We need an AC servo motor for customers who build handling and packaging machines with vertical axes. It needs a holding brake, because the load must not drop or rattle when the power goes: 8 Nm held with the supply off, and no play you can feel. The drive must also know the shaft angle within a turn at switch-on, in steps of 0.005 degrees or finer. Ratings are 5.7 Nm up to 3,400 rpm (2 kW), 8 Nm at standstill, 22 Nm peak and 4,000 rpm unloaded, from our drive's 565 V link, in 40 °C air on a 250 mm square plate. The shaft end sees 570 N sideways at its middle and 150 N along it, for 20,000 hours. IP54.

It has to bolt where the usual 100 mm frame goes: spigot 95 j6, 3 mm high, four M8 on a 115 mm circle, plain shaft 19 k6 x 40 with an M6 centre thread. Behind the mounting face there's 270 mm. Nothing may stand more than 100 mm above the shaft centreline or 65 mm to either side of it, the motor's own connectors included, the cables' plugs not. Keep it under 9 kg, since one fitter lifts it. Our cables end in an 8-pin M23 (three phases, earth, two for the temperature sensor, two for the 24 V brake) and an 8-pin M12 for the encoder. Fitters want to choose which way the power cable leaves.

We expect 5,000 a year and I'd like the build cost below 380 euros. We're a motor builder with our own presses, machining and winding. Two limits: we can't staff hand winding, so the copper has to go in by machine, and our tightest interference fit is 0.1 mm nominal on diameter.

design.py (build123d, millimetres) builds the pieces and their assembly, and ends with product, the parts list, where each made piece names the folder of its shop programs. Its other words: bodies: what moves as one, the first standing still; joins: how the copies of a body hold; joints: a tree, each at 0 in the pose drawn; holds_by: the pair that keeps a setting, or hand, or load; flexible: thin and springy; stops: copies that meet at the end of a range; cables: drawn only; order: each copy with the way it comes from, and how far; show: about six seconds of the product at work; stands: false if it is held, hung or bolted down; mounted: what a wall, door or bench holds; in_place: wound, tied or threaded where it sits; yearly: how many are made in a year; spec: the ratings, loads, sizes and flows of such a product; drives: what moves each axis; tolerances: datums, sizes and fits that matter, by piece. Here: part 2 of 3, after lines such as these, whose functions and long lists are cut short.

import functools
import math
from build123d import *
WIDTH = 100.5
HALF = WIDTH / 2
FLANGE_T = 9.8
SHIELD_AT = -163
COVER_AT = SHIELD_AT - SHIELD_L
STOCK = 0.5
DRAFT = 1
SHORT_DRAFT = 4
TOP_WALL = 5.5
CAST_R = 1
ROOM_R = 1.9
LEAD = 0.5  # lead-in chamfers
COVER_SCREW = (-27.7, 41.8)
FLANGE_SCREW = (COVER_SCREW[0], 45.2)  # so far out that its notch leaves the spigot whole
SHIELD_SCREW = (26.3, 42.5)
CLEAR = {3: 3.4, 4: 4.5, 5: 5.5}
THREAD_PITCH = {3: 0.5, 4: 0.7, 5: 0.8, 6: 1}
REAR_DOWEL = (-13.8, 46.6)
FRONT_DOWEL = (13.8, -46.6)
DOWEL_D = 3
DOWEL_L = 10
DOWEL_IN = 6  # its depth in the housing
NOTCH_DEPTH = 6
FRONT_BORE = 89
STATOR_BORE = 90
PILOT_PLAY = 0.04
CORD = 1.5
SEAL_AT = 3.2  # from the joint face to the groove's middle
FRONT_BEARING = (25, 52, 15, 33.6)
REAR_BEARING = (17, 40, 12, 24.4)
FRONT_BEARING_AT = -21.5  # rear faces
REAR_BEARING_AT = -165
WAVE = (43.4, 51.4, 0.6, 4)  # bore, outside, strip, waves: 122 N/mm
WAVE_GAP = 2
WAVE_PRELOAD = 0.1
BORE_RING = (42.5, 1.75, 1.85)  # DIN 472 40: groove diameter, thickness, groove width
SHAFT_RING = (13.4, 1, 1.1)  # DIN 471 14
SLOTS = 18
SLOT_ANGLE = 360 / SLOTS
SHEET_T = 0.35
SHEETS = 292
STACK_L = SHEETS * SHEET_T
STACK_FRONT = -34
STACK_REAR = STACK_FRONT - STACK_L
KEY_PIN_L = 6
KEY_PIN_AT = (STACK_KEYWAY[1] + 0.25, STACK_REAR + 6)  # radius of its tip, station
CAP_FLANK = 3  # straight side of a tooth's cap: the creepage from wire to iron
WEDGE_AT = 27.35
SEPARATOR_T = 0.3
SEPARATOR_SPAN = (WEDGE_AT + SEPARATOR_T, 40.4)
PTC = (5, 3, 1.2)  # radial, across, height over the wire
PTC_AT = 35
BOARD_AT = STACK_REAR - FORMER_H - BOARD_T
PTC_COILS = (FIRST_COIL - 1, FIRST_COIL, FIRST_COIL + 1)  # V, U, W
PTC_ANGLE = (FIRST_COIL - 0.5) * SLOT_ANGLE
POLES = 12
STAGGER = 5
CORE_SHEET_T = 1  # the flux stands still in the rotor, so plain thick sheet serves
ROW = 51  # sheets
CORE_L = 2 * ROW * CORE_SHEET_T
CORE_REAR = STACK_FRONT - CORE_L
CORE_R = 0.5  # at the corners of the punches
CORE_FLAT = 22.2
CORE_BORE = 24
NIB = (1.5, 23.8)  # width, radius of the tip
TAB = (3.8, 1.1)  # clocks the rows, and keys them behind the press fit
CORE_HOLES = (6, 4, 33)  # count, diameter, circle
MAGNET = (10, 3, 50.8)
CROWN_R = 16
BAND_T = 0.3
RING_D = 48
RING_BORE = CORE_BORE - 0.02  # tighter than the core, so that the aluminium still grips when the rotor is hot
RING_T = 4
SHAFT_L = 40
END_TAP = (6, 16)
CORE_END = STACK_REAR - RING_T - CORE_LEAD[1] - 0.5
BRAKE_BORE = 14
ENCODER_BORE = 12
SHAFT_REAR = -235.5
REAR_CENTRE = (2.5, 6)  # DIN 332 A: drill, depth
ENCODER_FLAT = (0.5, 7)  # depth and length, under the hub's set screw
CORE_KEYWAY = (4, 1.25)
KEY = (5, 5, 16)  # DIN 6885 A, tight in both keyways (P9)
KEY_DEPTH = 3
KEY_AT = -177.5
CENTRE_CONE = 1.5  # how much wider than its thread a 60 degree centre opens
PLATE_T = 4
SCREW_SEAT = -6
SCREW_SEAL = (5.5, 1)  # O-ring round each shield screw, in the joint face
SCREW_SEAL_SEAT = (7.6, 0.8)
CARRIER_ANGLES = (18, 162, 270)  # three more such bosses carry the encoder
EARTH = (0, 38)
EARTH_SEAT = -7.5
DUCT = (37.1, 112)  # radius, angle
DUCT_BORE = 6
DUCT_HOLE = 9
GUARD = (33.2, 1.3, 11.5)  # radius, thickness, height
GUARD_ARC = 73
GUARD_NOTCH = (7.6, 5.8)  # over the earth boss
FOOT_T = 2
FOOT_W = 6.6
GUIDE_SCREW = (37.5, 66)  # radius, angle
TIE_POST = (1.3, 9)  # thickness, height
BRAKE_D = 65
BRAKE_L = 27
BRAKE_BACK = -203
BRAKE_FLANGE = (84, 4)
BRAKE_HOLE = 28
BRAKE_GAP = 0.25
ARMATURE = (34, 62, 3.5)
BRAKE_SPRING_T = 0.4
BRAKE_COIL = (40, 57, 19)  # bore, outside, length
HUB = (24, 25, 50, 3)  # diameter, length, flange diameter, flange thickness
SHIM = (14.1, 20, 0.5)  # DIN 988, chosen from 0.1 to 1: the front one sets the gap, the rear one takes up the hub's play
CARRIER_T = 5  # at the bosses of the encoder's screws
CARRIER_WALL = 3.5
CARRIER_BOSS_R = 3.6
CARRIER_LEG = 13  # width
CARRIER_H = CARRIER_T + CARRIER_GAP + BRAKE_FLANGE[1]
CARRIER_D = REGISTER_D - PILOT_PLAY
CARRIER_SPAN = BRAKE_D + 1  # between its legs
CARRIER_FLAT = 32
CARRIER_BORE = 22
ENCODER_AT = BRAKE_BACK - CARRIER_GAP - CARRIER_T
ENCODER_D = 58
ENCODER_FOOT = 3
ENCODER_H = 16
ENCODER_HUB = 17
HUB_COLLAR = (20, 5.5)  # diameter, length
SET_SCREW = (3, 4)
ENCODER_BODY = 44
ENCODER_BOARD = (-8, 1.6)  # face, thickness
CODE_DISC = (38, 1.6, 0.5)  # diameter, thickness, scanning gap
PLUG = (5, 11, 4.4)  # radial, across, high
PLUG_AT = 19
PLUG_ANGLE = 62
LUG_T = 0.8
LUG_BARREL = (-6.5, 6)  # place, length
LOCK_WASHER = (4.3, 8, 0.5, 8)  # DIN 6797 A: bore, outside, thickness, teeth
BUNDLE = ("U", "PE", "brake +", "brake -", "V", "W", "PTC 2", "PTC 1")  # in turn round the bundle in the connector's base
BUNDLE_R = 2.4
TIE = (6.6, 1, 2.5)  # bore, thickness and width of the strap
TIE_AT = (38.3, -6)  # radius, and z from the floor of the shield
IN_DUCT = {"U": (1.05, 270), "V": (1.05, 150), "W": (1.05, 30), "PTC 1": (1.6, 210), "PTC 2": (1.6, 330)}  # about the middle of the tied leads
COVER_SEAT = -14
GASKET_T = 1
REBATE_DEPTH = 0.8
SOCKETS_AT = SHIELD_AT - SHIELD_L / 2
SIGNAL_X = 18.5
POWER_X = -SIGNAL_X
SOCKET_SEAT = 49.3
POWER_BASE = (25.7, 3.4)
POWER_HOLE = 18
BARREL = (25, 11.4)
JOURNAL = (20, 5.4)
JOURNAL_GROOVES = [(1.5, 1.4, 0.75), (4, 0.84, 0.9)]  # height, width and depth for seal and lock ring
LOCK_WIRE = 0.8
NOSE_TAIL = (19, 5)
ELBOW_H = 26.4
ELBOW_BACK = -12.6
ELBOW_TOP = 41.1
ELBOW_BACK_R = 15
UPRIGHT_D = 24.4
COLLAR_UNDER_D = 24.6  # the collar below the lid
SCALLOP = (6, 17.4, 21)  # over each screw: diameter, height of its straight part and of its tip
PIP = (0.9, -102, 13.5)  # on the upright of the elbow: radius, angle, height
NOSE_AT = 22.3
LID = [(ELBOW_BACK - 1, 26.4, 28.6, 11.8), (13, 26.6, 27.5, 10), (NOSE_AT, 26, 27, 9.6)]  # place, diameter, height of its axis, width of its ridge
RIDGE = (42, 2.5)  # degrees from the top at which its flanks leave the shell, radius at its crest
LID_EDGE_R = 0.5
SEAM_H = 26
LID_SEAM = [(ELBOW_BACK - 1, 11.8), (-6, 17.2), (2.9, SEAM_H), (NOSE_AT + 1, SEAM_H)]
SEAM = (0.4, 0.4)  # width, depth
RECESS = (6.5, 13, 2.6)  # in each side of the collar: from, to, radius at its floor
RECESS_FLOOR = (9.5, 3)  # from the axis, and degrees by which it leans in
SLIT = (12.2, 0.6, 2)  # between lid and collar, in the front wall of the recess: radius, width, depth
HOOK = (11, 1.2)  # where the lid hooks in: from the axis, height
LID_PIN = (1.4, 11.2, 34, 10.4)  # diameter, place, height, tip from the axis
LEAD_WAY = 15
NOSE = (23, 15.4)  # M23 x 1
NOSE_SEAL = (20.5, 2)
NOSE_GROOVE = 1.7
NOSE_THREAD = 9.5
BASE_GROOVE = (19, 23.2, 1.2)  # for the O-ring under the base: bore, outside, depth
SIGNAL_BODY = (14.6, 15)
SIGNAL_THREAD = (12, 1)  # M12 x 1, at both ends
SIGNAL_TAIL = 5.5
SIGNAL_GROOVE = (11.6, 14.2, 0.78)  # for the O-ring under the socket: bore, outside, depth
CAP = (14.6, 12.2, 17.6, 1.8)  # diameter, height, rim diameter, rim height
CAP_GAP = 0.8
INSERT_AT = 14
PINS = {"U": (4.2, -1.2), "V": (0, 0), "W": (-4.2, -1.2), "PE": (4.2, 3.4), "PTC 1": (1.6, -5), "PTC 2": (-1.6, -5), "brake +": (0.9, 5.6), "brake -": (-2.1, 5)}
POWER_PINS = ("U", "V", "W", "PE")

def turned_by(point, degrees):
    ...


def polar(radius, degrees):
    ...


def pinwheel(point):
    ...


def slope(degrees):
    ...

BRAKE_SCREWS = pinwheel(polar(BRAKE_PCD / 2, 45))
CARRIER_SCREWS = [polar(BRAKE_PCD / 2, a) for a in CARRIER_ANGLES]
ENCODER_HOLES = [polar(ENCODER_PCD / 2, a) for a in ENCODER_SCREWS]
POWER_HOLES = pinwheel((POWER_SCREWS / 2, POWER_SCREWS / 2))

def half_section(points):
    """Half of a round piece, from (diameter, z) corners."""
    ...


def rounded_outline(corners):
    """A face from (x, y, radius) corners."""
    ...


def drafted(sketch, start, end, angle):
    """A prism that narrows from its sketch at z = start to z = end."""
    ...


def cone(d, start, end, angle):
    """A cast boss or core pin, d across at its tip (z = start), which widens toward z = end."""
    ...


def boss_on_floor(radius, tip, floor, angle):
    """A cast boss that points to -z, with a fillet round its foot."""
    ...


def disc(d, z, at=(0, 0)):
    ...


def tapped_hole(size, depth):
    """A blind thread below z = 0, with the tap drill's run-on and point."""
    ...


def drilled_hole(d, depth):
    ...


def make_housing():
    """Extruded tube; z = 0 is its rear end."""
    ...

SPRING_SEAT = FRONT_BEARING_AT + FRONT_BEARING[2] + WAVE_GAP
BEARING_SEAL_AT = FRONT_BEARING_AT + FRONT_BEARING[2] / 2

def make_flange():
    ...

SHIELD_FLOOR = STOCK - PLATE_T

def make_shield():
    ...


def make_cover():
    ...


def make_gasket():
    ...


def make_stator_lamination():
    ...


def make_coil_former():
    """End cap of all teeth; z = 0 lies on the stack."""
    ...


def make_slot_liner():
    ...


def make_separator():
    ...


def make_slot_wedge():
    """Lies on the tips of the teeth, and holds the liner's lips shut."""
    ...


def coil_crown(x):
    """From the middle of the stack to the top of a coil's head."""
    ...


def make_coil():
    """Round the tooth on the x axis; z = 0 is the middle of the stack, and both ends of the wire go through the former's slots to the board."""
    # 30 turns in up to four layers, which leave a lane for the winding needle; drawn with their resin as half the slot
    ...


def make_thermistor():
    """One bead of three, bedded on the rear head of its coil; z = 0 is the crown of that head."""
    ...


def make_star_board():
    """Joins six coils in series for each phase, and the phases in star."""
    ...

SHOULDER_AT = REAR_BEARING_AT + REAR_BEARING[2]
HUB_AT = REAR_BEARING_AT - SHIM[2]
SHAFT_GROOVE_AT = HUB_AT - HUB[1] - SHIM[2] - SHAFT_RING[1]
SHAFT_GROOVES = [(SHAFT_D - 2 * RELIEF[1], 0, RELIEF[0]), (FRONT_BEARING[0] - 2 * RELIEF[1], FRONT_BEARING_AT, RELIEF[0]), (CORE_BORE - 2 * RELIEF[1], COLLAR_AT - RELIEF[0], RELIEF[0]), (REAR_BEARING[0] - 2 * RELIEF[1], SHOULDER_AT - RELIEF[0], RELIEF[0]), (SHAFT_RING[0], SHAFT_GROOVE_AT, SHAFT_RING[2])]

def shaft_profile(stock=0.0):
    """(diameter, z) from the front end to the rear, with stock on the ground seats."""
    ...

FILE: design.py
def make_shaft():
    """z = 0 is level with the mounting face."""
    ends = [(Pos(0, 0, SHAFT_L), tapped_hole(*END_TAP), END_TAP[0]), (Pos(0, 0, SHAFT_REAR) * Rot(180, 0, 0), drilled_hole(*REAR_CENTRE), REAR_CENTRE[0] + 1)]
    holes = [place * (hole + Cone(0, (size + CENTRE_CONE) / 2, (size + CENTRE_CONE) / 2 / slope(30), align=(Align.CENTER, Align.CENTER, Align.MAX))) for place, hole, size in ends]
    with BuildPart() as p:
        revolve(half_section([(0, SHAFT_L), *shaft_profile(), (0, SHAFT_REAR)]), Axis.Z)
        for d, z, width in SHAFT_GROOVES:
            revolve(half_section([(d, z), (d + 2, z), (d + 2, z + width), (d, z + width)]), Axis.Z, mode=Mode.SUBTRACT)
        add(holes, mode=Mode.SUBTRACT)
        # keyway for the tabs of the core, open to the rear
        with BuildSketch(Plane.XZ.offset(CORE_KEYWAY[1] - CORE_BORE / 2)):
            with Locations((0, sum(CORE_KEYWAY_SPAN) / 2)):
                SlotCenterToCenter(CORE_KEYWAY_SPAN[1] - CORE_KEYWAY_SPAN[0], CORE_KEYWAY[0], rotation=90)
        extrude(amount=-KEY_DEPTH, mode=Mode.SUBTRACT)
        # DIN 6885 keyway for the brake's hub
        with BuildSketch(Plane.XZ.offset(KEY_DEPTH - BRAKE_BORE / 2)):
            with Locations((0, KEY_AT)):
                SlotOverall(KEY[2], KEY[0], rotation=90)
        extrude(amount=-KEY[1], mode=Mode.SUBTRACT)
        # flat for the set screw of the encoder's hub
        with Locations((0, ENCODER_BORE / 2 - ENCODER_FLAT[0], SHAFT_REAR)):
            Box(ENCODER_BORE, 1, ENCODER_FLAT[1], align=(Align.CENTER, Align.MIN, Align.MIN), mode=Mode.SUBTRACT)
    return p.part


CORE_KEYWAY_SPAN = (CORE_END - 1, STACK_FRONT + 0.5)


def core_corners():
    """Twelve flats with a nib between each two. They stand half the stagger off the tab, so that a row laid upside down is staggered."""
    width, tip = NIB
    half = math.radians(180 / POLES)
    foot = (CORE_FLAT - width / 2 * math.sin(half)) / math.cos(half)
    nib = [(foot, -width / 2), (tip, -width / 2), (tip, width / 2), (foot, width / 2)]
    return [(*turned_by(corner, STAGGER / 2 + (k + 0.5) * 360 / POLES), CORE_R) for k in range(POLES) for corner in nib]


def core_bore():
    with BuildSketch() as s:
        Circle(CORE_BORE / 2)
        with Locations((0, CORE_BORE / 2)):
            RectangleRounded(TAB[0], 2 * TAB[1], CORE_R, mode=Mode.SUBTRACT)
    return s.sketch


CORE_VENTS = [polar(CORE_HOLES[2] / 2, k * 360 / CORE_HOLES[0]) for k in range(CORE_HOLES[0])]


def make_rotor_lamination():
    outline, bore = rounded_outline(core_corners()), core_bore()
    with BuildPart() as p:
        with BuildSketch():
            add(outline)
            add(bore, mode=Mode.SUBTRACT)
            with Locations(CORE_VENTS):
                Circle(CORE_HOLES[1] / 2, mode=Mode.SUBTRACT)
        extrude(amount=CORE_SHEET_T)
    return p.part


def make_magnet():
    """Flat underside on x = 0, crowned top; north and south face outward in turn."""
    width, thick, long = MAGNET
    with BuildPart() as p:
        with BuildSketch() as s:
            Rectangle(thick + 1, width, align=(Align.MIN, Align.CENTER))
            with Locations((thick - CROWN_R, 0)):
                Circle(CROWN_R, mode=Mode.INTERSECT)
            chamfer(s.vertices().group_by(Axis.X)[0], 0.3)
        extrude(amount=long / 2, both=True)
    return p.part


def make_band():
    inner = 2 * (CORE_FLAT + MAGNET[1])
    with BuildPart() as p:
        revolve(half_section([(inner, 0), (inner + 2 * BAND_T, 0), (inner + 2 * BAND_T, CORE_L), (inner, CORE_L)]), Axis.Z)
    return p.part


def make_balancing_ring():
    """The holes that balance each rotor are not drawn"""
    with BuildPart() as p:
        Cylinder(RING_D / 2, RING_T, align=(Align.CENTER, Align.CENTER, Align.MIN))
        Hole(RING_BORE / 2)
        chamfer(p.edges().filter_by(GeomType.CIRCLE), LEAD)
    return p.part


# ======================================================================== bearings, rings and seals


def bearing_ring(bore, outside, width):
    with BuildPart() as p:
        Cylinder(outside / 2, width, align=(Align.CENTER, Align.CENTER, Align.MIN))
        Hole(bore / 2)
        chamfer(p.edges().filter_by(GeomType.CIRCLE), 0.3)
    return p.part


def ball_row(bearing, play):
    """The room that the balls sweep."""
    ball = bearing[2] / 4
    with BuildPart() as p:
        with Locations((0, 0, bearing[2] / 2)):
            Torus(bearing[3] / 2 + 0.6 * ball, ball + play)
    return p.part


def make_inner_ring(bearing):
    ring, race = bearing_ring(bearing[0], bearing[3], bearing[2]), ball_row(bearing, 0.02)
    with BuildPart() as p:
        add(ring)
        add(race, mode=Mode.SUBTRACT)
    return p.part


def make_outer_ring(bearing):
    """With its balls and seals."""
    ring, balls = bearing_ring(bearing[3] + 0.6, bearing[1], bearing[2]), ball_row(bearing, 0)
    with BuildPart() as p:
        add([ring, balls])
    return p.part


def make_wave_spring():
    """One turn with a gap; 3.2 high when free, and drawn a little higher than its room."""
    bore, outside, strip, waves = WAVE
    rise = (WAVE_GAP + 2 * WAVE_PRELOAD - strip) / 2
    grid = [[Vector(*polar(d / 2, a), rise * (1 + math.cos(math.radians(waves * a)))) for a in range(25, 376, 5)] for d in (bore, (bore + outside) / 2, outside)]
    with BuildPart() as p:
        add(Solid.extrude(Face.make_surface_from_array_of_points(grid, tol=0.005), (0, 0, strip)))
    return p.part


def retaining_ring(bore, outside, thick, lug_at):
    with BuildPart() as p:
        with BuildSketch():
            Circle(outside / 2)
            Circle(bore / 2, mode=Mode.SUBTRACT)
            with Locations((-2.8, lug_at), (2.8, lug_at)):
                Circle(1.9)
                Circle(0.85, mode=Mode.SUBTRACT)
            Rectangle(2, outside, align=(Align.CENTER, Align.MIN), mode=Mode.SUBTRACT)
        extrude(amount=thick)
    return p.part


def make_bore_ring():
    return retaining_ring(35.5, BORE_RING[0], BORE_RING[1], 16.7)


def make_shaft_ring():
    return retaining_ring(SHAFT_RING[0], 17.4, SHAFT_RING[1], 8.6)


def make_shim():
    bore, outside, thick = SHIM
    with BuildPart() as p:
        Cylinder(outside / 2, thick, align=(Align.CENTER, Align.CENTER, Align.MIN))
        Hole(bore / 2)
    return p.part


def make_o_ring(bore, cord):
    with BuildPart() as p:
        Torus((bore + cord) / 2, cord / 2)
    return p.part


def make_dowel(length):
    with BuildPart() as p:
        Cylinder(DOWEL_D / 2, length, align=(Align.CENTER, Align.CENTER, Align.MIN))
        chamfer(p.edges().filter_by(GeomType.CIRCLE), 0.3)
    return p.part


def make_key():
    """Its underside lies on y = 0."""
    with BuildPart() as p:
        with BuildSketch(Plane.XZ):
            SlotOverall(KEY[2], KEY[0], rotation=90)
        extrude(amount=-KEY[1])
    return p.part


def guard_notch():
    width, high = GUARD_NOTCH
    with BuildPart() as p:
        with BuildSketch(Plane.XZ.offset(-GUARD[0])):
            Polygon((-width / 2, 0), (1 - width / 2, -high), (width / 2 - 1, -high), (width / 2, 0), align=None)
        extrude(amount=2, both=True)
    return p.part


def make_lead_guide():
    """z = 0 lies on the floor of the shield; the guard reaches over the brake's body."""
    (radius, thick, high), (post_t, post_h), notch = GUARD, TIE_POST, guard_notch()
    duct, bush, long = polar(*DUCT), DUCT_HOLE - 0.1, PLATE_T + 1
    with BuildPart() as p:
        with BuildSketch():
            SlotArc(CenterArc((0, 0), radius, 90 - GUARD_ARC / 2, GUARD_ARC, mode=Mode.PRIVATE), thick)
        extrude(amount=-high, taper=DRAFT / 2 + 0.1)
        add(notch, mode=Mode.SUBTRACT)
        # feet round the bush and the screw
        with BuildSketch():
            with Locations(duct):
                Circle(DUCT_HOLE / 2 + 0.9)
            with Locations(Rot(0, 0, GUIDE_SCREW[1]) * Pos(GUIDE_SCREW[0] - 1, 0)):
                SlotCenterToCenter(2, FOOT_W)
        extrude(amount=-FOOT_T, taper=DRAFT)
        with Locations(polar(*GUIDE_SCREW)):
            Hole(CLEAR[3] / 2)
        # post to which the leads are tied
        with BuildSketch(Plane.XY.offset(-FOOT_T)):
            SlotArc(CenterArc(polar(TIE_AT[0], DUCT[1]), (TIE[0] - post_t) / 2 + 0.04, DUCT[1] - 25, 50, mode=Mode.PRIVATE), post_t)
        extrude(amount=FOOT_T - post_h, taper=DRAFT / 2 + 0.1)
        # bush, with a funnel toward the winding
        with Locations(duct):
            Cone(bush / 2, bush / 2 - 0.1, long, align=(Align.CENTER, Align.CENTER, Align.MIN))
            Cone(DUCT_BORE / 2 - 0.1, DUCT_BORE / 2 + 0.5, long, align=(Align.CENTER, Align.CENTER, Align.MIN), mode=Mode.SUBTRACT)
            Cone(DUCT_BORE / 2, DUCT_BORE / 2 - 0.1, FOOT_T, align=(Align.CENTER, Align.CENTER, Align.MAX), mode=Mode.SUBTRACT)
    return p.part


def make_earth_lug():
    place, long = LUG_BARREL
    with BuildPart() as p:
        with BuildSketch():
            Circle(4)
            Rectangle(-place, 3, align=(Align.MAX, Align.CENTER))
            Circle(2.15, mode=Mode.SUBTRACT)
        extrude(amount=-LUG_T)
        extrude(disc(3.2, 0, (place, 0)), -long)
        extrude(disc(1.9, -LUG_T, (place, 0)), -long, mode=Mode.SUBTRACT)
    return p.part


def make_lock_washer():
    bore, outside, thick, teeth = LOCK_WASHER
    with BuildPart() as p:
        with BuildSketch():
            Circle(outside / 2)
            Circle(bore / 2, mode=Mode.SUBTRACT)
            with PolarLocations(outside / 2, teeth):
                Rectangle(2, 1.2, mode=Mode.SUBTRACT)
        extrude(amount=-thick)
    return p.part


def make_cable_tie():
    bore, thick, width = TIE
    with BuildPart() as p:
        Cylinder(bore / 2 + thick, width)
        with Locations((bore / 2 + 0.3, 0)):
            Box(3.4, 4.4, width + 2, align=(Align.MIN, Align.CENTER, Align.CENTER))
        Hole(bore / 2)
    return p.part


# ======================================================================== brake (z = 0 is its back)

ARMATURE_AT = BRAKE_L + BRAKE_GAP
HUB_NOSE = HUB_AT - BRAKE_BACK
HUB_FLANGE_AT = ARMATURE_AT + ARMATURE[2] + BRAKE_SPRING_T


def make_brake_body():
    bore, outside, long = BRAKE_COIL
    with BuildPart() as p:
        with BuildSketch():
            Circle(BRAKE_FLANGE[0] / 2)
            Rectangle(BRAKE_D, BRAKE_D, mode=Mode.INTERSECT)
            with Locations(BRAKE_SCREWS):
                Circle(CLEAR[4] / 2, mode=Mode.SUBTRACT)
        extrude(amount=BRAKE_FLANGE[1])
        extrude(disc(BRAKE_D - 0.4, 0), BRAKE_L)
        Hole(BRAKE_HOLE / 2)
        # the coil's groove, between inner and outer pole
        revolve(half_section([(bore, BRAKE_L), (bore, BRAKE_L - long - 1), (outside, BRAKE_L - long - 1), (outside, BRAKE_L)]), Axis.Z, mode=Mode.SUBTRACT)
    return p.part


def make_brake_coil():
    bore, outside, long = BRAKE_COIL
    with BuildPart() as p:
        revolve(half_section([(bore, BRAKE_L - 1), (bore, BRAKE_L - long - 1), (outside, BRAKE_L - long - 1), (outside, BRAKE_L - 1)]), Axis.Z)
    return p.part


def make_brake_armature():
    """Drawn released, with the flat spring that is riveted to it."""
    bore, outside, thick = ARMATURE
    with BuildPart() as p:
        revolve(half_section([(bore, ARMATURE_AT), (outside, ARMATURE_AT), (outside, ARMATURE_AT + thick), (outside - 2, ARMATURE_AT + thick), (outside - 2, HUB_FLANGE_AT), (bore, HUB_FLANGE_AT)]), Axis.Z)
        for a in (30, 150, 270):
            extrude(disc(4, HUB_FLANGE_AT, polar(27.6, a)), 1.2)
    return p.part


def make_brake_hub():
    d, long, flange, thick = HUB
    with BuildPart() as p:
        revolve(half_section([(BRAKE_BORE, HUB_NOSE - long), (d, HUB_NOSE - long), (d, HUB_FLANGE_AT), (flange, HUB_FLANGE_AT), (flange, HUB_FLANGE_AT + thick), (21, HUB_FLANGE_AT + thick), (21, HUB_NOSE), (BRAKE_BORE + 2 * LEAD, HUB_NOSE), (BRAKE_BORE, HUB_NOSE - LEAD)]), Axis.Z)
        with BuildSketch():
            Rectangle(KEY[0], BRAKE_BORE / 2 + KEY[1] - KEY_DEPTH + 0.3, align=(Align.CENTER, Align.MIN))
        extrude(amount=HUB_NOSE, mode=Mode.SUBTRACT)
    return p.part


# ======================================================================== encoder and carrier (z = 0 is the face between them)

CARRIER_OUTSIDE = [(CARRIER_D - 2 * LEAD, CARRIER_H), (CARRIER_D, CARRIER_H - LEAD), (CARRIER_D, LEAD), (CARRIER_D - 2 * LEAD, 0)]
BOARD_BACK = ENCODER_BOARD[0] - ENCODER_BOARD[1]
COLLAR_FRONT = -ENCODER_H - 1
SET_SCREW_AT = COLLAR_FRONT - HUB_COLLAR[1] / 2


def carrier_pins():
    """They core the legs from the encoder's side."""
    return [Pos(*at) * cone(CLEAR[4] - 1.6, CARRIER_H + STOCK, -STOCK, 2.5) for at in CARRIER_SCREWS]


@functools.cache
def carrier_casting():
    """A round plate on three legs, parted at the encoder's face."""
    foot, rim, pins = CARRIER_H + STOCK, CARRIER_D / 2 + STOCK + 0.3, carrier_pins()
    boss = Rot(180, 0, 0) * boss_on_floor(CARRIER_BOSS_R, -CARRIER_T, -CARRIER_WALL, SHORT_DRAFT)
    with BuildSketch() as plate:
        Circle(rim)
        # a flat lets the encoder's cable pass
        with Locations((0, CARRIER_FLAT)):
            Rectangle(WIDTH, HALF, align=(Align.CENTER, Align.MIN), mode=Mode.SUBTRACT)
        fillet(plate.vertices().group_by(Axis.Y)[-1], ROOM_R)
    with BuildSketch() as legs:
        for (x, y), a in zip(CARRIER_SCREWS, CARRIER_ANGLES):
            side = 90 * round(a / 90)
            with Locations(Rot(0, 0, side) * Pos(CARRIER_SPAN / 2 - 2 * STOCK, turned_by((x, y), -side)[1])):
                RectangleRounded(HALF / 2, CARRIER_LEG, ROOM_R, align=(Align.MIN, Align.CENTER))
    leg_blocks = [drafted(face, CARRIER_WALL - 1, foot, 2.5) for face in legs.faces()]
    outside = drafted(plate.sketch, -STOCK, foot, DRAFT + 0.5)
    with BuildPart() as p:
        extrude(disc(WIDTH + 20, -STOCK), CARRIER_WALL + STOCK)
        add(leg_blocks)
        fillet([e for e in p.edges().filter_by_position(Axis.Z, CARRIER_WALL - 0.01, CARRIER_WALL + 0.01) if e.length < WIDTH], CAST_R)
        add(outside, mode=Mode.INTERSECT)
        with Locations(ENCODER_HOLES):
            add(boss)
        add([cone(CARRIER_BORE - 2 * STOCK - 0.4, -STOCK, CARRIER_WALL, SHORT_DRAFT), *pins], mode=Mode.SUBTRACT)
    return p.part


def make_carrier():
    """Stands on three legs in the shield's register, and bridges the brake without touching it."""
    casting = carrier_casting()
    with BuildPart() as p:
        add(casting)
        revolve(half_section([(CARRIER_BORE, CARRIER_H), *CARRIER_OUTSIDE, (CARRIER_BORE + 2 * LEAD, 0), (CARRIER_BORE, LEAD)]), Axis.Z, mode=Mode.INTERSECT)
        # the legs are milled where they pass the brake's flange
        with Locations((0, 0, CARRIER_H - BRAKE_FLANGE[1] - 1)):
            Box(CARRIER_SPAN, CARRIER_SPAN, CARRIER_H, align=(Align.CENTER, Align.CENTER, Align.MIN), mode=Mode.SUBTRACT)
        with Locations(CARRIER_SCREWS):
            Hole(CLEAR[4] / 2)
        with Locations(ENCODER_HOLES):
            Hole(3 / 2)
    return p.part


def make_encoder_base():
    pilot, bore = CARRIER_BORE - PILOT_PLAY, ENCODER_HUB + 1
    with BuildPart() as p:
        revolve(half_section([(bore, 2), (pilot - 0.6, 2), (pilot, 1.7), (pilot, 0), (ENCODER_D, 0), (ENCODER_D, -ENCODER_FOOT), (ENCODER_BODY, -ENCODER_FOOT), (ENCODER_BODY, ENCODER_BOARD[0]), (ENCODER_BODY - 4, ENCODER_BOARD[0]), (ENCODER_BODY - 4, -ENCODER_FOOT), (bore, -ENCODER_FOOT)]), Axis.Z)
        with Locations(ENCODER_HOLES):
            Hole(CLEAR[3] / 2)
    return p.part


def plug_tongue(more):
    """Its cut corner lets it in one way only."""
    with BuildSketch(Plane.YZ.offset(-PLUG[0] / 2)) as s:
        with Locations((0, -PLUG[2] / 2)):
            Rectangle(PLUG[1] - 2 + more, PLUG[2] - 1.6 + more)
        chamfer(s.vertices().group_by(Axis.Y)[0].sort_by(Axis.X)[0], 1)
    return s.sketch


def make_encoder_board():
    """Exciter and receiver tracks face the disc; scanning chip, controller, line driver and keyed socket stand on its back."""
    chips = [(15, 180, 7, 7, 1.2), (15, 240, 5, 5, 1), (15, 300, 4, 6, 1.6), (15, 350, 3, 4.5, 2.4), (15, 125, 2, 3.2, 1.5), (15, 140, 2, 1.2, 1), (12, 20, 2, 1.2, 1), (17, 20, 2, 1.2, 1)]
    with BuildPart() as p:
        extrude(disc(ENCODER_BODY, ENCODER_BOARD[0]), -ENCODER_BOARD[1])
        Hole(ENCODER_HUB / 2 + 0.8)
        for radius, angle, *size in [*chips, (PLUG_AT - PLUG[0], PLUG_ANGLE, *PLUG)]:
            with Locations(Rot(0, 0, angle) * Pos(radius, 0, BOARD_BACK)):
                Box(*size, align=(Align.CENTER, Align.CENTER, Align.MAX))
        extrude(Rot(0, 0, PLUG_ANGLE) * Pos(PLUG_AT, 0, BOARD_BACK) * plug_tongue(0), -PLUG[0] + 1, mode=Mode.SUBTRACT)
    return p.part


def make_encoder_cap():
    with BuildPart() as p:
        revolve(half_section([(ENCODER_BODY, BOARD_BACK), (ENCODER_BODY, 1 - ENCODER_H), (ENCODER_BODY - 2, -ENCODER_H), (ENCODER_HUB + 1, -ENCODER_H), (ENCODER_HUB + 1, 1.2 - ENCODER_H), (ENCODER_BODY - 2.4, 1.2 - ENCODER_H), (ENCODER_BODY - 2.4, BOARD_BACK)]), Axis.Z)
        with Locations(Rot(0, 0, PLUG_ANGLE) * Pos(PLUG_AT + 2, 0, BOARD_BACK)):
            Box(10, PLUG[1] + 1, ENCODER_H, align=(Align.CENTER, Align.CENTER, Align.MAX), mode=Mode.SUBTRACT)
    return p.part


def make_encoder_hub():
    """Hollow hub with its code disc. It slides on the shaft, while the unit's transport lock keeps the scanning gap, until its set screw is tightened."""
    # the transport lock, which is then released, is not drawn
    d, (disc_d, thick, gap), (collar, long) = ENCODER_HUB, CODE_DISC, HUB_COLLAR
    face, end = ENCODER_BOARD[0] + gap, COLLAR_FRONT - long
    with BuildPart() as p:
        revolve(half_section([(ENCODER_BORE + 2 * LEAD, 0), (d, 0), (d, face + thick), (disc_d, face + thick), (disc_d, face), (d, face), (d, COLLAR_FRONT), (collar, COLLAR_FRONT), (collar, end), (ENCODER_BORE, end), (ENCODER_BORE, -LEAD)]), Axis.Z)
        with BuildSketch(Plane.XZ):
            with Locations((0, SET_SCREW_AT)):
                Circle(SET_SCREW[0] / 2)
        extrude(amount=-collar, mode=Mode.SUBTRACT)
    return p.part


def make_encoder_plug():
    with BuildPart() as p:
        Box(*PLUG, align=(Align.CENTER, Align.CENTER, Align.MAX))
        extrude(plug_tongue(0.04), -PLUG[0] + 1)
    return p.part


# ======================================================================== connectors (z up from their seat, mouth toward +x)


def along_x(d, x, height=0.0):
    with BuildSketch(Plane.YZ.offset(x)) as s:
        with Locations((0, height)):
            Circle(d / 2)
    return s.sketch


def make_power_base():
    (side, thick), (d, high), (inner, outer, deep) = POWER_BASE, BARREL, BASE_GROOVE
    with BuildPart() as p:
        with BuildSketch():
            RectangleRounded(side, side, 2.6)
        extrude(amount=thick)
        chamfer(p.edges().group_by(Axis.Z)[-1], 0.3)
        Cylinder(d / 2, high, align=(Align.CENTER, Align.CENTER, Align.MIN))
        chamfer(p.edges().group_by(Axis.Z)[-1], 0.5)
        with Locations([(*at, thick) for at in POWER_HOLES]):
            Cylinder(3, high, align=(Align.CENTER, Align.CENTER, Align.MIN), mode=Mode.SUBTRACT)
            Hole(1.6, thick + 1)
        # upright lug beside the far screw
        with Locations(Rot(0, 0, 160) * Pos(12.2, 0, 0)):
            Box(2.6, 2, high, align=(Align.CENTER, Align.CENTER, Align.MIN))
        # swivel journal, bore and seal groove
        extrude(disc(JOURNAL[0], high), JOURNAL[1])
        for z, width, depth in JOURNAL_GROOVES:
            revolve(half_section([(JOURNAL[0] - 2 * depth, high + z - width / 2), (d, high + z - width / 2), (d, high + z + width / 2), (JOURNAL[0] - 2 * depth, high + z + width / 2)]), Axis.Z, mode=Mode.SUBTRACT)
        Hole(POWER_HOLE / 2 - 0.5, 2 * high)
        revolve(half_section([(inner, 0), (outer, 0), (outer, deep), (inner, deep)]), Axis.Z, mode=Mode.SUBTRACT)
    return p.part


def lid_section(x, d, axis, ridge):
    """A round shell, with a flat ridge along its top."""
    root, crest_r = RIDGE
    with BuildSketch(Plane.YZ.offset(x)) as s:
        with BuildLine():
            shell = CenterArc((0, axis), d / 2, 90 + root, 360 - 2 * root)
            FilletPolyline(shell @ 1, (ridge / 2, ELBOW_TOP), (-ridge / 2, ELBOW_TOP), shell @ 0, radius=crest_r)
        make_face()
    return s.sketch


def elbow_lid():
    """It lies over the elbow from the curved back to the front of the collar."""
    with BuildPart() as p:
        loft([lid_section(*row) for row in LID], ruled=True)
        with BuildSketch():
            with Locations((ELBOW_BACK + ELBOW_BACK_R, 0)):
                Circle(ELBOW_BACK_R)
                Rectangle(NOSE_AT, 2 * ELBOW_BACK_R, align=(Align.MIN, Align.CENTER))
        extrude(amount=2 * ELBOW_H, mode=Mode.INTERSECT)
        back, front = p.faces().filter_by(GeomType.CYLINDER).sort_by(SortBy.AREA)[-1], p.faces().sort_by(Axis.X)[-1]
        fillet(back.edges() + front.edges(), LID_EDGE_R)
        with BuildSketch(Plane.XZ):
            Polygon(*LID_SEAM, (LID_SEAM[-1][0], 0), (LID_SEAM[0][0], 0), align=None)
        extrude(amount=UPRIGHT_D, both=True, mode=Mode.SUBTRACT)
    return p.part


def elbow_body(inset):
    """Upright and collar, under the lid."""
    high, (scallop, straight, tip) = BARREL[1], SCALLOP
    with BuildPart() as p:
        extrude(disc(UPRIGHT_D - 2 * inset, high), ELBOW_H + 1 - high)
        with Locations(POWER_HOLES):
            Cylinder(scallop / 2 + inset, straight, align=(Align.CENTER, Align.CENTER, Align.MIN), mode=Mode.SUBTRACT)
            with Locations((0, 0, straight)):
                Cone(scallop / 2 + inset, 0, tip - straight, align=(Align.CENTER, Align.CENTER, Align.MIN), mode=Mode.SUBTRACT)
        extrude(along_x(COLLAR_UNDER_D - 2 * inset, 0, ELBOW_H), NOSE_AT)
    return p.part


def lid_seam():
    """The groove along the joint between the elbow and its lid."""
    inner = elbow_body(SEAM[1])
    with BuildPart() as p:
        with BuildSketch(Plane.XZ):
            with BuildLine():
                Polyline(*LID_SEAM)
                offset(amount=SEAM[0] / 2, kind=Kind.INTERSECTION)
            make_face()
        extrude(amount=UPRIGHT_D, both=True)
        add(inner, mode=Mode.SUBTRACT)
    return p.part

def side_recess():
    """A round-bottomed flute up the side of the collar. Its front wall shows the slit under the lid, and the lid's hook."""
    (start, end, corner), (floor, lean), (radius, width, depth), (hook, hook_h) = RECESS, RECESS_FLOOR, SLIT, HOOK
    with BuildPart() as p:
        with BuildSketch(Plane(origin=(0, floor, ELBOW_H)).rotated((lean, 0, 0))):
            with Locations(((start + end) / 2, 0)):
                RectangleRounded(end - start, UPRIGHT_D, corner, align=(Align.CENTER, Align.MIN))
        extrude(amount=UPRIGHT_D, both=True)
        with BuildSketch(Plane.YZ.offset(end - corner / 2)):
            with Locations((0, ELBOW_H)):
                Circle(radius + width / 2)
                Circle(radius - width / 2, mode=Mode.SUBTRACT)
            with Locations((floor, SEAM_H)):
                Rectangle(UPRIGHT_D, UPRIGHT_D, align=(Align.MIN, Align.MIN), mode=Mode.INTERSECT)
            with Locations((hook, SEAM_H - SEAM[0] / 2)):
                Rectangle(radius - hook, hook_h, align=(Align.MIN, Align.MIN))
        extrude(amount=depth + corner / 2)
    return p.part


def lid_pin():
    """Its round ends stand in both recesses."""
    d, x, z, tip = LID_PIN
    with BuildPart() as p:
        with BuildSketch(Plane.XZ):
            with Locations((x, z)):
                Circle(d / 2)
        extrude(amount=tip, both=True)
        fillet(p.edges().filter_by(GeomType.CIRCLE), 0.4)
    return p.part


def make_power_elbow():
    body, lid, seam, recess, pin, (d, high) = elbow_body(0), elbow_lid(), lid_seam(), side_recess(), lid_pin(), BARREL
    with BuildPart() as p:
        add([body, lid])
        add(seam, mode=Mode.SUBTRACT)
        add([recess, recess.mirror(Plane.XZ)], mode=Mode.SUBTRACT)
        add(pin)
        with Locations((*polar(d / 2 - 0.7, PIP[1]), PIP[2])):
            Sphere(PIP[0])
        # swivel seat and lead way
        extrude(disc(JOURNAL[0] + 0.1, high), JOURNAL[1] + 0.1, mode=Mode.SUBTRACT)
        extrude(disc(JOURNAL[0] + 0.1 + LOCK_WIRE, high + JOURNAL_GROOVES[1][0] - JOURNAL_GROOVES[1][1] / 2), JOURNAL_GROOVES[1][1], mode=Mode.SUBTRACT)
        extrude(along_x(NOSE_TAIL[0], NOSE_AT, ELBOW_H), -NOSE_TAIL[1], mode=Mode.SUBTRACT)
        extrude(disc(POWER_HOLE - 1, high), ELBOW_H - high, mode=Mode.SUBTRACT)
        with Locations(Pos(0, 0, ELBOW_H) * Rot(20, 30, 0)):
            Sphere(9, mode=Mode.SUBTRACT)
        extrude(along_x(LEAD_WAY, 0, ELBOW_H), INSERT_AT, mode=Mode.SUBTRACT)
        extrude(along_x(POWER_HOLE - 1.2, INSERT_AT, ELBOW_H), NOSE_AT - INSERT_AT, mode=Mode.SUBTRACT)
    return p.part


def make_lock_ring():
    """Springs out of the journal's groove into the elbow's"""
    with BuildPart() as p:
        with BuildSketch(Plane.XZ):
            with Locations((JOURNAL[0] / 2 + 0.05, 0)):
                Rectangle(LOCK_WIRE, LOCK_WIRE)
        revolve(axis=Axis.Z, revolution_arc=340)
    return p.part


def make_power_nose():
    """z runs out of the mouth."""
    d, long = NOSE
    with BuildPart() as p:
        revolve(half_section([(16.8, -NOSE_TAIL[1]), (NOSE_TAIL[0] + 0.04, -NOSE_TAIL[1]), (NOSE_TAIL[0] + 0.04, 0), (NOSE_SEAL[0], 0), (NOSE_SEAL[0], NOSE_GROOVE), (d, NOSE_GROOVE), (d, NOSE_THREAD), (d - 1.2, NOSE_THREAD + LEAD), (d - 1.2, long - 0.5), (d - 2.2, long), (19.4, long), (19.4, 2), (16.8, 2)]), Axis.Z)
    return p.part


def make_power_insert():
    """Insulator with four power pins and four signal pins, in the elbow's frame."""
    with BuildPart() as p:
        extrude(along_x(POWER_HOLE - 1.2, INSERT_AT, ELBOW_H), NOSE_AT + 3 - INSERT_AT)
        for name, (y, z) in PINS.items():
            with BuildSketch(Plane.YZ.offset(INSERT_AT)):
                with Locations((y, ELBOW_H + z)):
                    Circle(1 if name in POWER_PINS else 0.5)
            extrude(amount=NOSE_AT + NOSE[1] - 3 - INSERT_AT)
    return p.part


def make_signal_socket():
    (d, high), thread, (inner, outer, deep) = SIGNAL_BODY, SIGNAL_THREAD[0], SIGNAL_GROOVE
    with BuildPart() as p:
        revolve(half_section([(6, -SIGNAL_TAIL), (thread - 1, -SIGNAL_TAIL), (thread, LEAD - SIGNAL_TAIL), (thread, 0), (inner, 0), (inner, deep), (outer, deep), (outer, 0), (d, 0), (d, high - 0.4), (d - 0.8, high), (thread, high), (thread, high + 9.5), (thread - 1, high + 10), (9, high + 10), (9, high + 1), (0, high + 1), (0, 3), (6, 3)]), Axis.Z)
        # eight pins and the coding nose
        with Locations([(*polar(2.9, 45 + k * 45), high + 1) for k in range(7)] + [(0, 0, high + 1)]):
            Cylinder(0.4, 6, align=(Align.CENTER, Align.CENTER, Align.MIN))
        with Locations((4.3, 0, high + 1)):
            Cylinder(0.7, 8, align=(Align.CENTER, Align.CENTER, Align.MIN))
    return p.part


def make_signal_cap():
    (d, high, rim_d, rim_h), thread = CAP, SIGNAL_THREAD[0]
    with BuildPart() as p:
        revolve(half_section([(thread, 0), (d - 0.6, 0), (d, 0.3), (d, high - rim_h), (rim_d - 0.6, high - rim_h), (rim_d, high - rim_h + 0.3), (rim_d, high - 0.3), (rim_d - 0.6, high), (0, high), (0, 10 - CAP_GAP), (thread, 10 - CAP_GAP)]), Axis.Z)
        with BuildSketch(Plane.XY.offset(high - rim_h)):
            with PolarLocations(rim_d / 2, 60):
                RegularPolygon(0.3, 4)
        extrude(amount=rim_h, mode=Mode.SUBTRACT)
    return p.part


def make_screw(size, length):
    """ISO 4762."""
    head, key = {3: (5.5, 2.5), 4: (7, 3), 5: (8.5, 4)}[size]
    tip = 0.12 * size
    with BuildPart() as p:
        revolve(half_section([(0, -length), (size - 2 * tip, -length), (size, tip - length), (size, 0), (head, 0), (head, 0.9 * size), (head - 0.2 * size, size), (0, size)]), Axis.Z)
        with BuildSketch(Plane.XY.offset(size)):
            RegularPolygon(key / 2, 6, major_radius=False)
        extrude(amount=-0.55 * size, mode=Mode.SUBTRACT)
    return p.part


def make_set_screw():
    """ISO 4026."""
    size, length = SET_SCREW
    tip = 0.12 * size
    with BuildPart() as p:
        revolve(half_section([(0, -length), (size - 2 * tip, -length), (size, tip - length), (size, 0), (0, 0)]), Axis.Z)
        with BuildSketch():
            RegularPolygon(size / 4, 6, major_radius=False)
        extrude(amount=-0.52 * size, mode=Mode.SUBTRACT)
    return p.part


# ======================================================================== assembly

AXIS = Pos(0, 0, HALF) * Plane.YZ.location
FLIP = Rot(180, 0, 0)
POWER = Pos(SOCKETS_AT, POWER_X, HALF + SOCKET_SEAT)
SIGNAL = Pos(SOCKETS_AT, SIGNAL_X, HALF + SOCKET_SEAT)
STACK_MID = STACK_FRONT - STACK_L / 2
TEETH = [k * SLOT_ANGLE for k in range(SLOTS)]
SLOT_MIDDLES = [a + SLOT_ANGLE / 2 for a in TEETH]
GUIDE_AT = SHIELD_AT + SHIELD_FLOOR


def station(z, at=(0, 0), turn=0):
    return AXIS * Pos(*at, z) * Rot(0, 0, turn)


def core_place(k):
    """The second row lies upside down."""
    return station(STACK_FRONT - (k + 1) * CORE_SHEET_T) if k < ROW else station(STACK_FRONT - k * CORE_SHEET_T) * Rot(0, 180, 0)


if __name__ == "__main__":
    stator_sheet, rotor_sheet, former, liner, separator = make_stator_lamination(), make_rotor_lamination(), make_coil_former(), make_slot_liner(), make_separator()
    coil, wedge, magnet, ring, dowel = make_coil(), make_slot_wedge(), make_magnet(), make_balancing_ring(), make_dowel(DOWEL_L)
    screw_seal, shim, thermistor = make_o_ring(*SCREW_SEAL), make_shim(), make_thermistor()
    m3x8, m4x12, m4x20, m5x16 = make_screw(3, 8), make_screw(4, 12), make_screw(4, 20), make_screw(5, 16)
    assembly = Compound(children=[
        station(SHIELD_AT) * make_housing(),  # Housing-1
        station(0) * make_flange(),  # Flange-1
        station(SHIELD_AT) * make_shield(),  # Rear shield-1
        station(COVER_AT) * make_cover(),  # Cover-1
        station(COVER_AT - (GASKET_T + REBATE_DEPTH) / 2) * make_gasket(),  # Cover gasket-1
        station(-FLANGE_T - SEAL_AT) * make_o_ring(FRONT_BORE - 2 * CORD, CORD),  # Flange seal-1
        station(SHIELD_AT + SEAL_AT) * make_o_ring(STATOR_BORE - 2 * CORD, CORD),  # Shield seal-1
        *[station(SHIELD_AT - SCREW_SEAL_SEAT[1] / 2, at) * screw_seal for at in pinwheel(SHIELD_SCREW)],  # Shield screw seal
        station(-FLANGE_T - DOWEL_IN, FRONT_DOWEL) * dowel,  # Dowel-1
        station(SHIELD_AT + DOWEL_IN - DOWEL_L, REAR_DOWEL) * dowel,  # Dowel-2
        *[station(-NOTCH_DEPTH, at) * m5x16 for at in pinwheel(FLANGE_SCREW)],  # Flange screw
        *[station(SHIELD_AT + SCREW_SEAT, at) * FLIP * m5x16 for at in pinwheel(SHIELD_SCREW)],  # Shield screw
        *[station(COVER_AT + COVER_SEAT, at) * FLIP * m4x20 for at in pinwheel(COVER_SCREW)],  # Cover screw
        *[station(STACK_FRONT - (k + 1) * SHEET_T) * stator_sheet for k in range(SHEETS)],  # Stator lamination
        station(KEY_PIN_AT[1], (KEY_PIN_AT[0], 0)) * Rot(0, 90, 0) * make_dowel(KEY_PIN_L),  # Stator key pin-1
        station(STACK_FRONT) * former,  # Coil former-1
        station(STACK_REAR) * FLIP * former,  # Coil former-2
        *[station(STACK_REAR - CAP_FLANK, turn=a) * liner for a in SLOT_MIDDLES],  # Slot liner
        *[station(STACK_MID, turn=a) * coil for a in TEETH],  # Coil
        *[station(STACK_MID, turn=a) * Pos(sum(SEPARATOR_SPAN) / 2, SEPARATOR_T / 2) * Rot(90, 0, 0) * separator for a in SLOT_MIDDLES],  # Phase separator
        *[station(STACK_MID, turn=a) * Pos(WEDGE_AT, 0) * Rot(90, 90, 0) * wedge for a in SLOT_MIDDLES],  # Slot wedge
        *[station(STACK_MID - coil_crown(PTC_AT), polar(PTC_AT, TEETH[k]), TEETH[k]) * thermistor for k in PTC_COILS],  # Thermistor
        station(BOARD_AT) * make_star_board(),  # Star board-1
        station(0) * make_shaft(),  # Shaft-1
        station(STACK_FRONT) * ring,  # Balancing ring-1
        station(CORE_REAR - RING_T) * ring,  # Balancing ring-2
        *[core_place(k) * rotor_sheet for k in range(2 * ROW)],  # Rotor lamination
        *[station(CORE_REAR + (2 + row) * CORE_L / 4, turn=row * STAGGER / 2 + k * 360 / POLES) * Pos(CORE_FLAT, 0) * magnet for row in (1, -1) for k in range(POLES)],  # Magnet
        station(CORE_REAR) * make_band(),  # Rotor band-1
        station(FRONT_BEARING_AT) * make_inner_ring(FRONT_BEARING),  # Front bearing inner ring-1
        station(FRONT_BEARING_AT) * make_outer_ring(FRONT_BEARING),  # Front bearing outer ring-1
        station(BEARING_SEAL_AT) * make_o_ring(FRONT_BEARING[1] - 0.5, CORD),  # Bearing seal-1
        station(SPRING_SEAT - WAVE_GAP - WAVE_PRELOAD) * make_wave_spring(),  # Wave spring-1
        station(REAR_BEARING_AT) * make_inner_ring(REAR_BEARING),  # Rear bearing inner ring-1
        station(REAR_BEARING_AT) * make_outer_ring(REAR_BEARING),  # Rear bearing outer ring-1
        station(SHOULDER_AT) * make_bore_ring(),  # Bearing retaining ring-1
        station(KEY_AT, (0, BRAKE_BORE / 2 - KEY_DEPTH)) * make_key(),  # Brake key-1
        station(BRAKE_BACK) * make_brake_body(),  # Brake body-1
        station(BRAKE_BACK) * make_brake_coil(),  # Brake coil-1
        station(BRAKE_BACK) * make_brake_armature(),  # Brake armature-1
        station(BRAKE_BACK) * make_brake_hub(),  # Brake hub-1
        station(HUB_AT) * shim,  # Brake shim-1
        station(SHAFT_GROOVE_AT + SHAFT_RING[1]) * shim,  # Brake shim-2
        station(SHAFT_GROOVE_AT) * make_shaft_ring(),  # Hub retaining ring-1
        station(ENCODER_AT) * make_carrier(),  # Encoder carrier-1
        *[station(BRAKE_BACK, at) * FLIP * m4x12 for at in BRAKE_SCREWS],  # Brake screw
        *[station(ENCODER_AT, at) * FLIP * m4x20 for at in CARRIER_SCREWS],  # Carrier screw
        station(ENCODER_AT) * make_encoder_base(),  # Encoder base-1
        station(ENCODER_AT) * make_encoder_board(),  # Encoder board-1
        station(ENCODER_AT) * make_encoder_cap(),  # Encoder cap-1
        station(ENCODER_AT) * make_encoder_hub(),  # Encoder hub-1
        station(ENCODER_AT + BOARD_BACK, polar(PLUG_AT, PLUG_ANGLE), PLUG_ANGLE) * make_encoder_plug(),  # Encoder plug-1
        *[station(ENCODER_AT - ENCODER_FOOT, at) * FLIP * m3x8 for at in ENCODER_HOLES],  # Encoder screw
        station(ENCODER_AT + SET_SCREW_AT, (0, ENCODER_BORE / 2 - ENCODER_FLAT[0] + SET_SCREW[1])) * Rot(-90, 0, 0) * make_set_screw(),  # Hub screw-1
        station(GUIDE_AT) * make_lead_guide(),  # Lead guide-1
        station(GUIDE_AT - FOOT_T, polar(*GUIDE_SCREW)) * FLIP * m3x8,  # Lead guide screw-1
        station(SHIELD_AT + EARTH_SEAT, EARTH) * make_earth_lug(),  # Earth lug-1
        station(SHIELD_AT + EARTH_SEAT - LUG_T, EARTH) * make_lock_washer(),  # Earth lock washer-1
        station(SHIELD_AT + EARTH_SEAT - LUG_T - LOCK_WASHER[2], EARTH) * FLIP * make_screw(4, 8),  # Earth screw-1
        station(GUIDE_AT + TIE_AT[1], polar(TIE_AT[0], DUCT[1]), DUCT[1] + 55) * make_cable_tie(),  # Cable tie-1
        POWER * make_power_base(),  # Power connector base-1
        POWER * make_power_elbow(),  # Power connector elbow-1
        POWER * Pos(NOSE_AT, 0, ELBOW_H) * Rot(0, 90, 0) * make_power_nose(),  # Power connector nose-1
        POWER * make_power_insert(),  # Power connector insert-1
        POWER * Pos(NOSE_AT + NOSE_GROOVE / 2, 0, ELBOW_H) * Rot(0, 90, 0) * make_o_ring(*NOSE_SEAL),  # Nose seal-1
        POWER * Pos(0, 0, BARREL[1] + JOURNAL_GROOVES[0][0]) * make_o_ring(18.3, 1),  # Swivel seal-1
        POWER * Pos(0, 0, BARREL[1] + JOURNAL_GROOVES[1][0]) * make_lock_ring(),  # Swivel lock ring-1
        POWER * Pos(0, 0, BASE_GROOVE[2] / 2) * make_o_ring(19.5, CORD),  # Power connector seal-1
        *[POWER * Pos(*at, POWER_BASE[1]) * m3x8 for at in POWER_HOLES],  # Connector screw
        SIGNAL * make_signal_socket(),  # Signal socket-1
        SIGNAL * Pos(0, 0, SIGNAL_GROOVE[2] / 2) * make_o_ring(SIGNAL_THREAD[0], 1),  # Signal socket seal-1
        SIGNAL * Pos(0, 0, SIGNAL_BODY[1] + CAP_GAP) * make_signal_cap(),  # Signal cap-1
    ])


# ======================================================================== product

FRONT, REAR, UP = [1, 0, 0], [-1, 0, 0], [0, 0, 1]
SILVER = "#9ca1a7 paint"
BRAKE = "permanent-magnet holding brake 24 V 18 W 9 Nm, bore 14"
ENCODER = "inductive absolute encoder, single-turn 18 bit, EnDat, 5 V 0.5 W"
CONNECTOR = "M23 angled swivel receptacle, 8 crimp pins that click into a keyed insert, 630 V 30 A"
BEARING_A = "ball bearing 6205-2RSL C3, 25 x 52 x 15, low-friction FKM seals, grease for 150 C"
BEARING_B = "ball bearing 6203-2RSL C3, 17 x 40 x 12, low-friction FKM seals, grease for 150 C"


def copies(name, count, first=1):
    return [f"{name}-{k}" for k in range(first, first + count)]


def world(x, y, z):
    return [z, x, HALF + y]


def radial(degrees):
    return [0, *polar(1, degrees)]


def put(names, way, travel):
    return {"put": [names] if isinstance(names, str) else names, "from": way, "travel": travel}


def thread(male, size, pitch, start, end):
    return {"male": male, "d": size, "pitch": pitch, "from": [0, 0, start], "to": [0, 0, end]}


def in_bundle(pin):
    y, z = polar(BUNDLE_R, BUNDLE.index(pin) * 360 / len(BUNDLE))
    return SOCKETS_AT - z, POWER_X + y


def lead(pin, colour, start):
    """A wire from its start, through the connector's base, to the back of its pin."""
    (y, z), bend = PINS[pin], 11.5
    (x, across), seat = in_bundle(pin), HALF + SOCKET_SEAT
    way_up = [["stator", [x, across, seat - TOP_WALL + 1], UP], ["elbow", [x, across, seat + ELBOW_H - bend], UP]]
    way_up += [["elbow", [SOCKETS_AT + ahead, POWER_X + y, seat + ELBOW_H + z], FRONT] for ahead in (bend, INSERT_AT)]
    return {"d": 1.8 if pin in POWER_PINS else 1.1, "finish": f"{colour} plastic", "through": [["stator", at, way] for at, way in start] + way_up}


def through_guide(pin):
    """Through the bush, and on through the tie at its post."""
    (x, y), (dx, dy) = polar((TIE_AT[0] - TIE[0] / 2 + DUCT[0] + DUCT_BORE / 2) / 2, DUCT[1]), turned_by(polar(*IN_DUCT[pin]), DUCT[1] - 90)
    return [(world(x + dx, y + dy, GUIDE_AT + z), REAR) for z in (PLATE_T + 1, TIE_AT[1] - TIE[2] / 2)]


def at_bead(coil, radius, side, way):
    """Where a wire meets one side of a thermistor's bead, and its way round the axis."""
    return world(*turned_by((radius, side * PTC[1] / 2), TEETH[coil]), STACK_MID - coil_crown(radius) - PTC[2] / 2), radial(TEETH[coil] + way * 90)


def from_bead(pin):
    """From the first or the last bead, under the board to its hole."""
    first, middle, last = PTC_COILS
    inner = PTC_AT - PTC[0] / 2
    past_middle = (world(*polar(inner - 1.2, TEETH[middle]), STACK_MID - coil_crown(inner) - PTC[2] / 2), radial(TEETH[middle] - 90))
    start, shift = ([at_bead(first, inner + 1.5, 1, 1)], -0.7) if pin == "PTC 1" else ([at_bead(last, inner + 0.7, -1, -1), past_middle], 0.7)
    return [*start, (world(*turned_by((PTC_AT - 0.7, shift), PTC_ANGLE), BOARD_AT), REAR), *through_guide(pin)]


def from_brake(pin):
    z, x = in_bundle(pin)
    return [(world(x, math.sqrt((BRAKE_D / 2) ** 2 - x**2), z), UP)]


def from_lug():
    (z, x), barrel = in_bundle("PE"), EARTH[0] + LUG_BARREL[0]
    straight = [(world(barrel, EARTH[1], SHIELD_AT + EARTH_SEAT - out), REAR) for out in (LUG_T, LUG_BARREL[1] + 1)]
    return [*straight, (world((barrel + x) / 2, EARTH[1], z + 1), radial(180))]


STATOR_STACK = copies("Stator lamination", SHEETS)
ROTOR_STACK = copies("Rotor lamination", 2 * ROW)
CORE_ROWS = [ROTOR_STACK[:ROW], ROTOR_STACK[ROW:]]
MAGNETS = copies("Magnet", 2 * POLES)
COILS, LINERS, SEPARATORS, WEDGES = [copies(name, SLOTS) for name in ("Coil", "Slot liner", "Phase separator", "Slot wedge")]
BEADS = copies("Thermistor", len(PTC_COILS))
PLUG_Z = ENCODER_AT + BOARD_BACK - PLUG[2] / 2

product = {
    "name": "AC servo motor, 100 mm flange, with holding brake and absolute encoder",
    "yearly": 5000,
    "pieces": {
        "Housing": {"folder": "housing", "material": "aluminium 6063-T6", "finish": SILVER},
        "Flange": {"folder": "flange", "material": "aluminium A380", "finish": SILVER},
        "Rear shield": {"folder": "rear_shield", "material": "aluminium A380", "finish": SILVER},
        "Cover": {"folder": "cover", "material": "aluminium A380", "finish": SILVER},
        "Cover gasket": {"folder": "cover_gasket", "material": "rubber FKM", "finish": "dark grey rubber"},
        # punched from strip with bonding varnish, and baked into a stack
        "Stator lamination": {"folder": "stator_lamination", "material": "electrical steel M270-35A", "finish": "steel"},
        "Rotor lamination": {"folder": "rotor_lamination", "material": "steel DC01", "finish": "steel"},
        "Coil former": {"folder": "coil_former", "material": "PPS-GF40", "finish": "#b9a47c plastic"},
        "Lead guide": {"folder": "lead_guide", "material": "PPS-GF40", "finish": "#b9a47c plastic"},
        "Star board": {"folder": "star_board", "material": "FR4"},
        "Shaft": {"folder": "shaft", "material": "steel C45", "finish": "steel"},
        "Balancing ring": {"folder": "balancing_ring", "material": "aluminium 6061-T6", "finish": "aluminium"},
        "Encoder carrier": {"folder": "encoder_carrier", "material": "aluminium A380", "finish": "aluminium"},
        "Coil": {"bought": "enamelled copper winding wire 0.85, grade 2, class 200, 30 turns", "material": "copper", "finish": "copper", "grams": 39},
        "Slot liner": {"bought": "creased slot insulation, aramid paper laminate NMN 0.25, class F", "finish": "white plastic", "grams": 1.3},
        "Phase separator": {"bought": "insulating tape, aramid paper laminate NMN 0.3, class F, slit and cut to length", "finish": "white plastic", "grams": 0.5},
        "Slot wedge": {"bought": "slot closure strip, aramid paper laminate NMN 0.3, class F, cut to length", "finish": "white plastic", "grams": 0.13},
        "Thermistor": {"bought": "bead of a triple PTC thermistor 145 C, DIN 44082", "finish": "black plastic", "grams": 0.06},
        "Magnet": {"bought": "NdFeB magnet N38UH, crowned, 50.8 x 10 x 3, nickel plated", "finish": "nickel", "grams": 10.4},
        "Rotor band": {"bought": "glass banding tape 0.3, resin-rich, class H", "finish": "#d8c98a plastic", "grams": 9},
        # IP54: the front bearing's own seals and the O-ring round it shut the drive end
        "Front bearing inner ring": {"bought": BEARING_A, "material": "bearing steel 100Cr6", "finish": "steel", "grams": 38},
        "Front bearing outer ring": {"bought": BEARING_A, "material": "bearing steel 100Cr6", "finish": "steel", "grams": 92},
        "Rear bearing inner ring": {"bought": BEARING_B, "material": "bearing steel 100Cr6", "finish": "steel", "grams": 18},
        "Rear bearing outer ring": {"bought": BEARING_B, "material": "bearing steel 100Cr6", "finish": "steel", "grams": 47},
        "Wave spring": {"bought": "wave spring for a 52 bearing bore, 150 N at 2.0", "material": "stainless spring steel 301", "finish": "steel", "flexible": True, "grams": 2.8},
        "Bearing retaining ring": {"bought": "retaining ring (circlip) DIN 472 40 x 1.75", "material": "spring steel", "finish": "blackened steel", "flexible": True, "grams": 4.7},
        "Hub retaining ring": {"bought": "retaining ring (circlip) DIN 471 14 x 1", "material": "spring steel", "finish": "blackened steel", "flexible": True, "grams": 0.7},
        "Brake shim": {"bought": "shim washer DIN 988 14 x 20 x 0.5", "material": "spring steel", "finish": "steel", "grams": 0.6},
        "Brake key": {"bought": "parallel key DIN 6885 A 5 x 5 x 16", "material": "steel C45", "finish": "steel", "grams": 3},
        "Brake body": {"bought": BRAKE, "finish": "zinc steel", "grams": 350},
        "Brake coil": {"bought": BRAKE, "finish": "copper", "grams": 110},
        "Brake armature": {"bought": BRAKE, "finish": "blackened steel", "grams": 64},
        "Brake hub": {"bought": BRAKE, "finish": "steel", "grams": 85},
        "Encoder base": {"bought": ENCODER, "finish": "aluminium", "grams": 23},
        "Encoder board": {"bought": ENCODER, "finish": "green plastic", "grams": 6},
        "Encoder cap": {"bought": ENCODER, "finish": "black plastic", "grams": 4},
        "Encoder hub": {"bought": ENCODER, "finish": "steel", "grams": 26, "threads": [{"male": False, "d": SET_SCREW[0], "pitch": THREAD_PITCH[SET_SCREW[0]], "from": [0, HUB_COLLAR[0] / 2, SET_SCREW_AT], "to": [0, ENCODER_BORE / 2, SET_SCREW_AT]}]},
        "Encoder plug": {"bought": "keyed 12-pin board plug, 1.25 pitch", "finish": "white plastic", "grams": 0.5},
        "Power connector base": {"bought": CONNECTOR, "material": "zinc", "finish": SILVER, "grams": 22},
        "Power connector elbow": {"bought": CONNECTOR, "material": "zinc", "finish": SILVER, "grams": 55},
        "Power connector nose": {"bought": CONNECTOR, "finish": "#a39f80 paint", "grams": 13},
        "Power connector insert": {"bought": CONNECTOR, "finish": "black plastic", "grams": 7},
        "Signal socket": {"bought": "M12 panel receptacle, 8 pins, A-coded, 30 V 2 A", "finish": SILVER, "grams": 18, "threads": [thread(True, *SIGNAL_THREAD, 0, -SIGNAL_TAIL), thread(True, *SIGNAL_THREAD, SIGNAL_BODY[1], SIGNAL_BODY[1] + 10)]},
        "Signal cap": {"bought": "M12 protective screw cap", "finish": SILVER, "grams": 1.5, "threads": [thread(False, *SIGNAL_THREAD, 0, 10 - CAP_GAP)]},
        "Earth lug": {"bought": "ring terminal M4, 1.5 mm2, bent 90 degrees", "material": "copper", "finish": "tin", "grams": 0.7},
        "Earth lock washer": {"bought": "toothed lock washer DIN 6797 A 4.3", "material": "spring steel", "finish": "zinc steel", "grams": 0.12},
        "Cable tie": {"bought": "cable tie 2.5, PA46, for 150 C", "finish": "white plastic", "grams": 0.15},
        "Flange seal": {"bought": "ORING 86x1.5", "material": "rubber FKM"},
        "Shield seal": {"bought": "ORING 87x1.5", "material": "rubber FKM"},
        "Bearing seal": {"bought": "ORING 51.5x1.5", "material": "rubber FKM"},
        "Shield screw seal": {"bought": "ORING 5.5x1", "material": "rubber FKM"},
        "Swivel seal": {"bought": "ORING 18.3x1", "material": "rubber FKM"},
        "Swivel lock ring": {"bought": "snap ring (circlip) for a 20 shaft, 0.8", "material": "spring steel", "finish": "steel", "flexible": True, "grams": 0.3},
        "Nose seal": {"bought": "ORING 20.5x2", "material": "rubber FKM"},
        "Power connector seal": {"bought": "ORING 19.5x1.5", "material": "rubber FKM"},
        "Signal socket seal": {"bought": "ORING 12x1", "material": "rubber FKM"},
        "Dowel": {"bought": "ISO2338 3x10"},
        "Stator key pin": {"bought": "ISO2338 3x6", "finish": SILVER},
        # all screws but the earth screw have a locking patch on the thread (DIN 267-27), which is not drawn
        "Flange screw": {"bought": "ISO4762 M5x16"},
        "Shield screw": {"bought": "ISO4762 M5x16"},
        "Cover screw": {"bought": "ISO4762 M4x20", "finish": "blackened steel"},
        "Brake screw": {"bought": "ISO4762 M4x12"},
        "Carrier screw": {"bought": "ISO4762 M4x20"},
        "Lead guide screw": {"bought": "ISO4762 M3x8"},
        "Encoder screw": {"bought": "ISO4762 M3x8"},
        "Hub screw": {"bought": "ISO4026 M3x4"},
        "Earth screw": {"bought": "ISO4762 M4x8"},
        "Connector screw": {"bought": "ISO4762 M3x8", "finish": SILVER},
    },
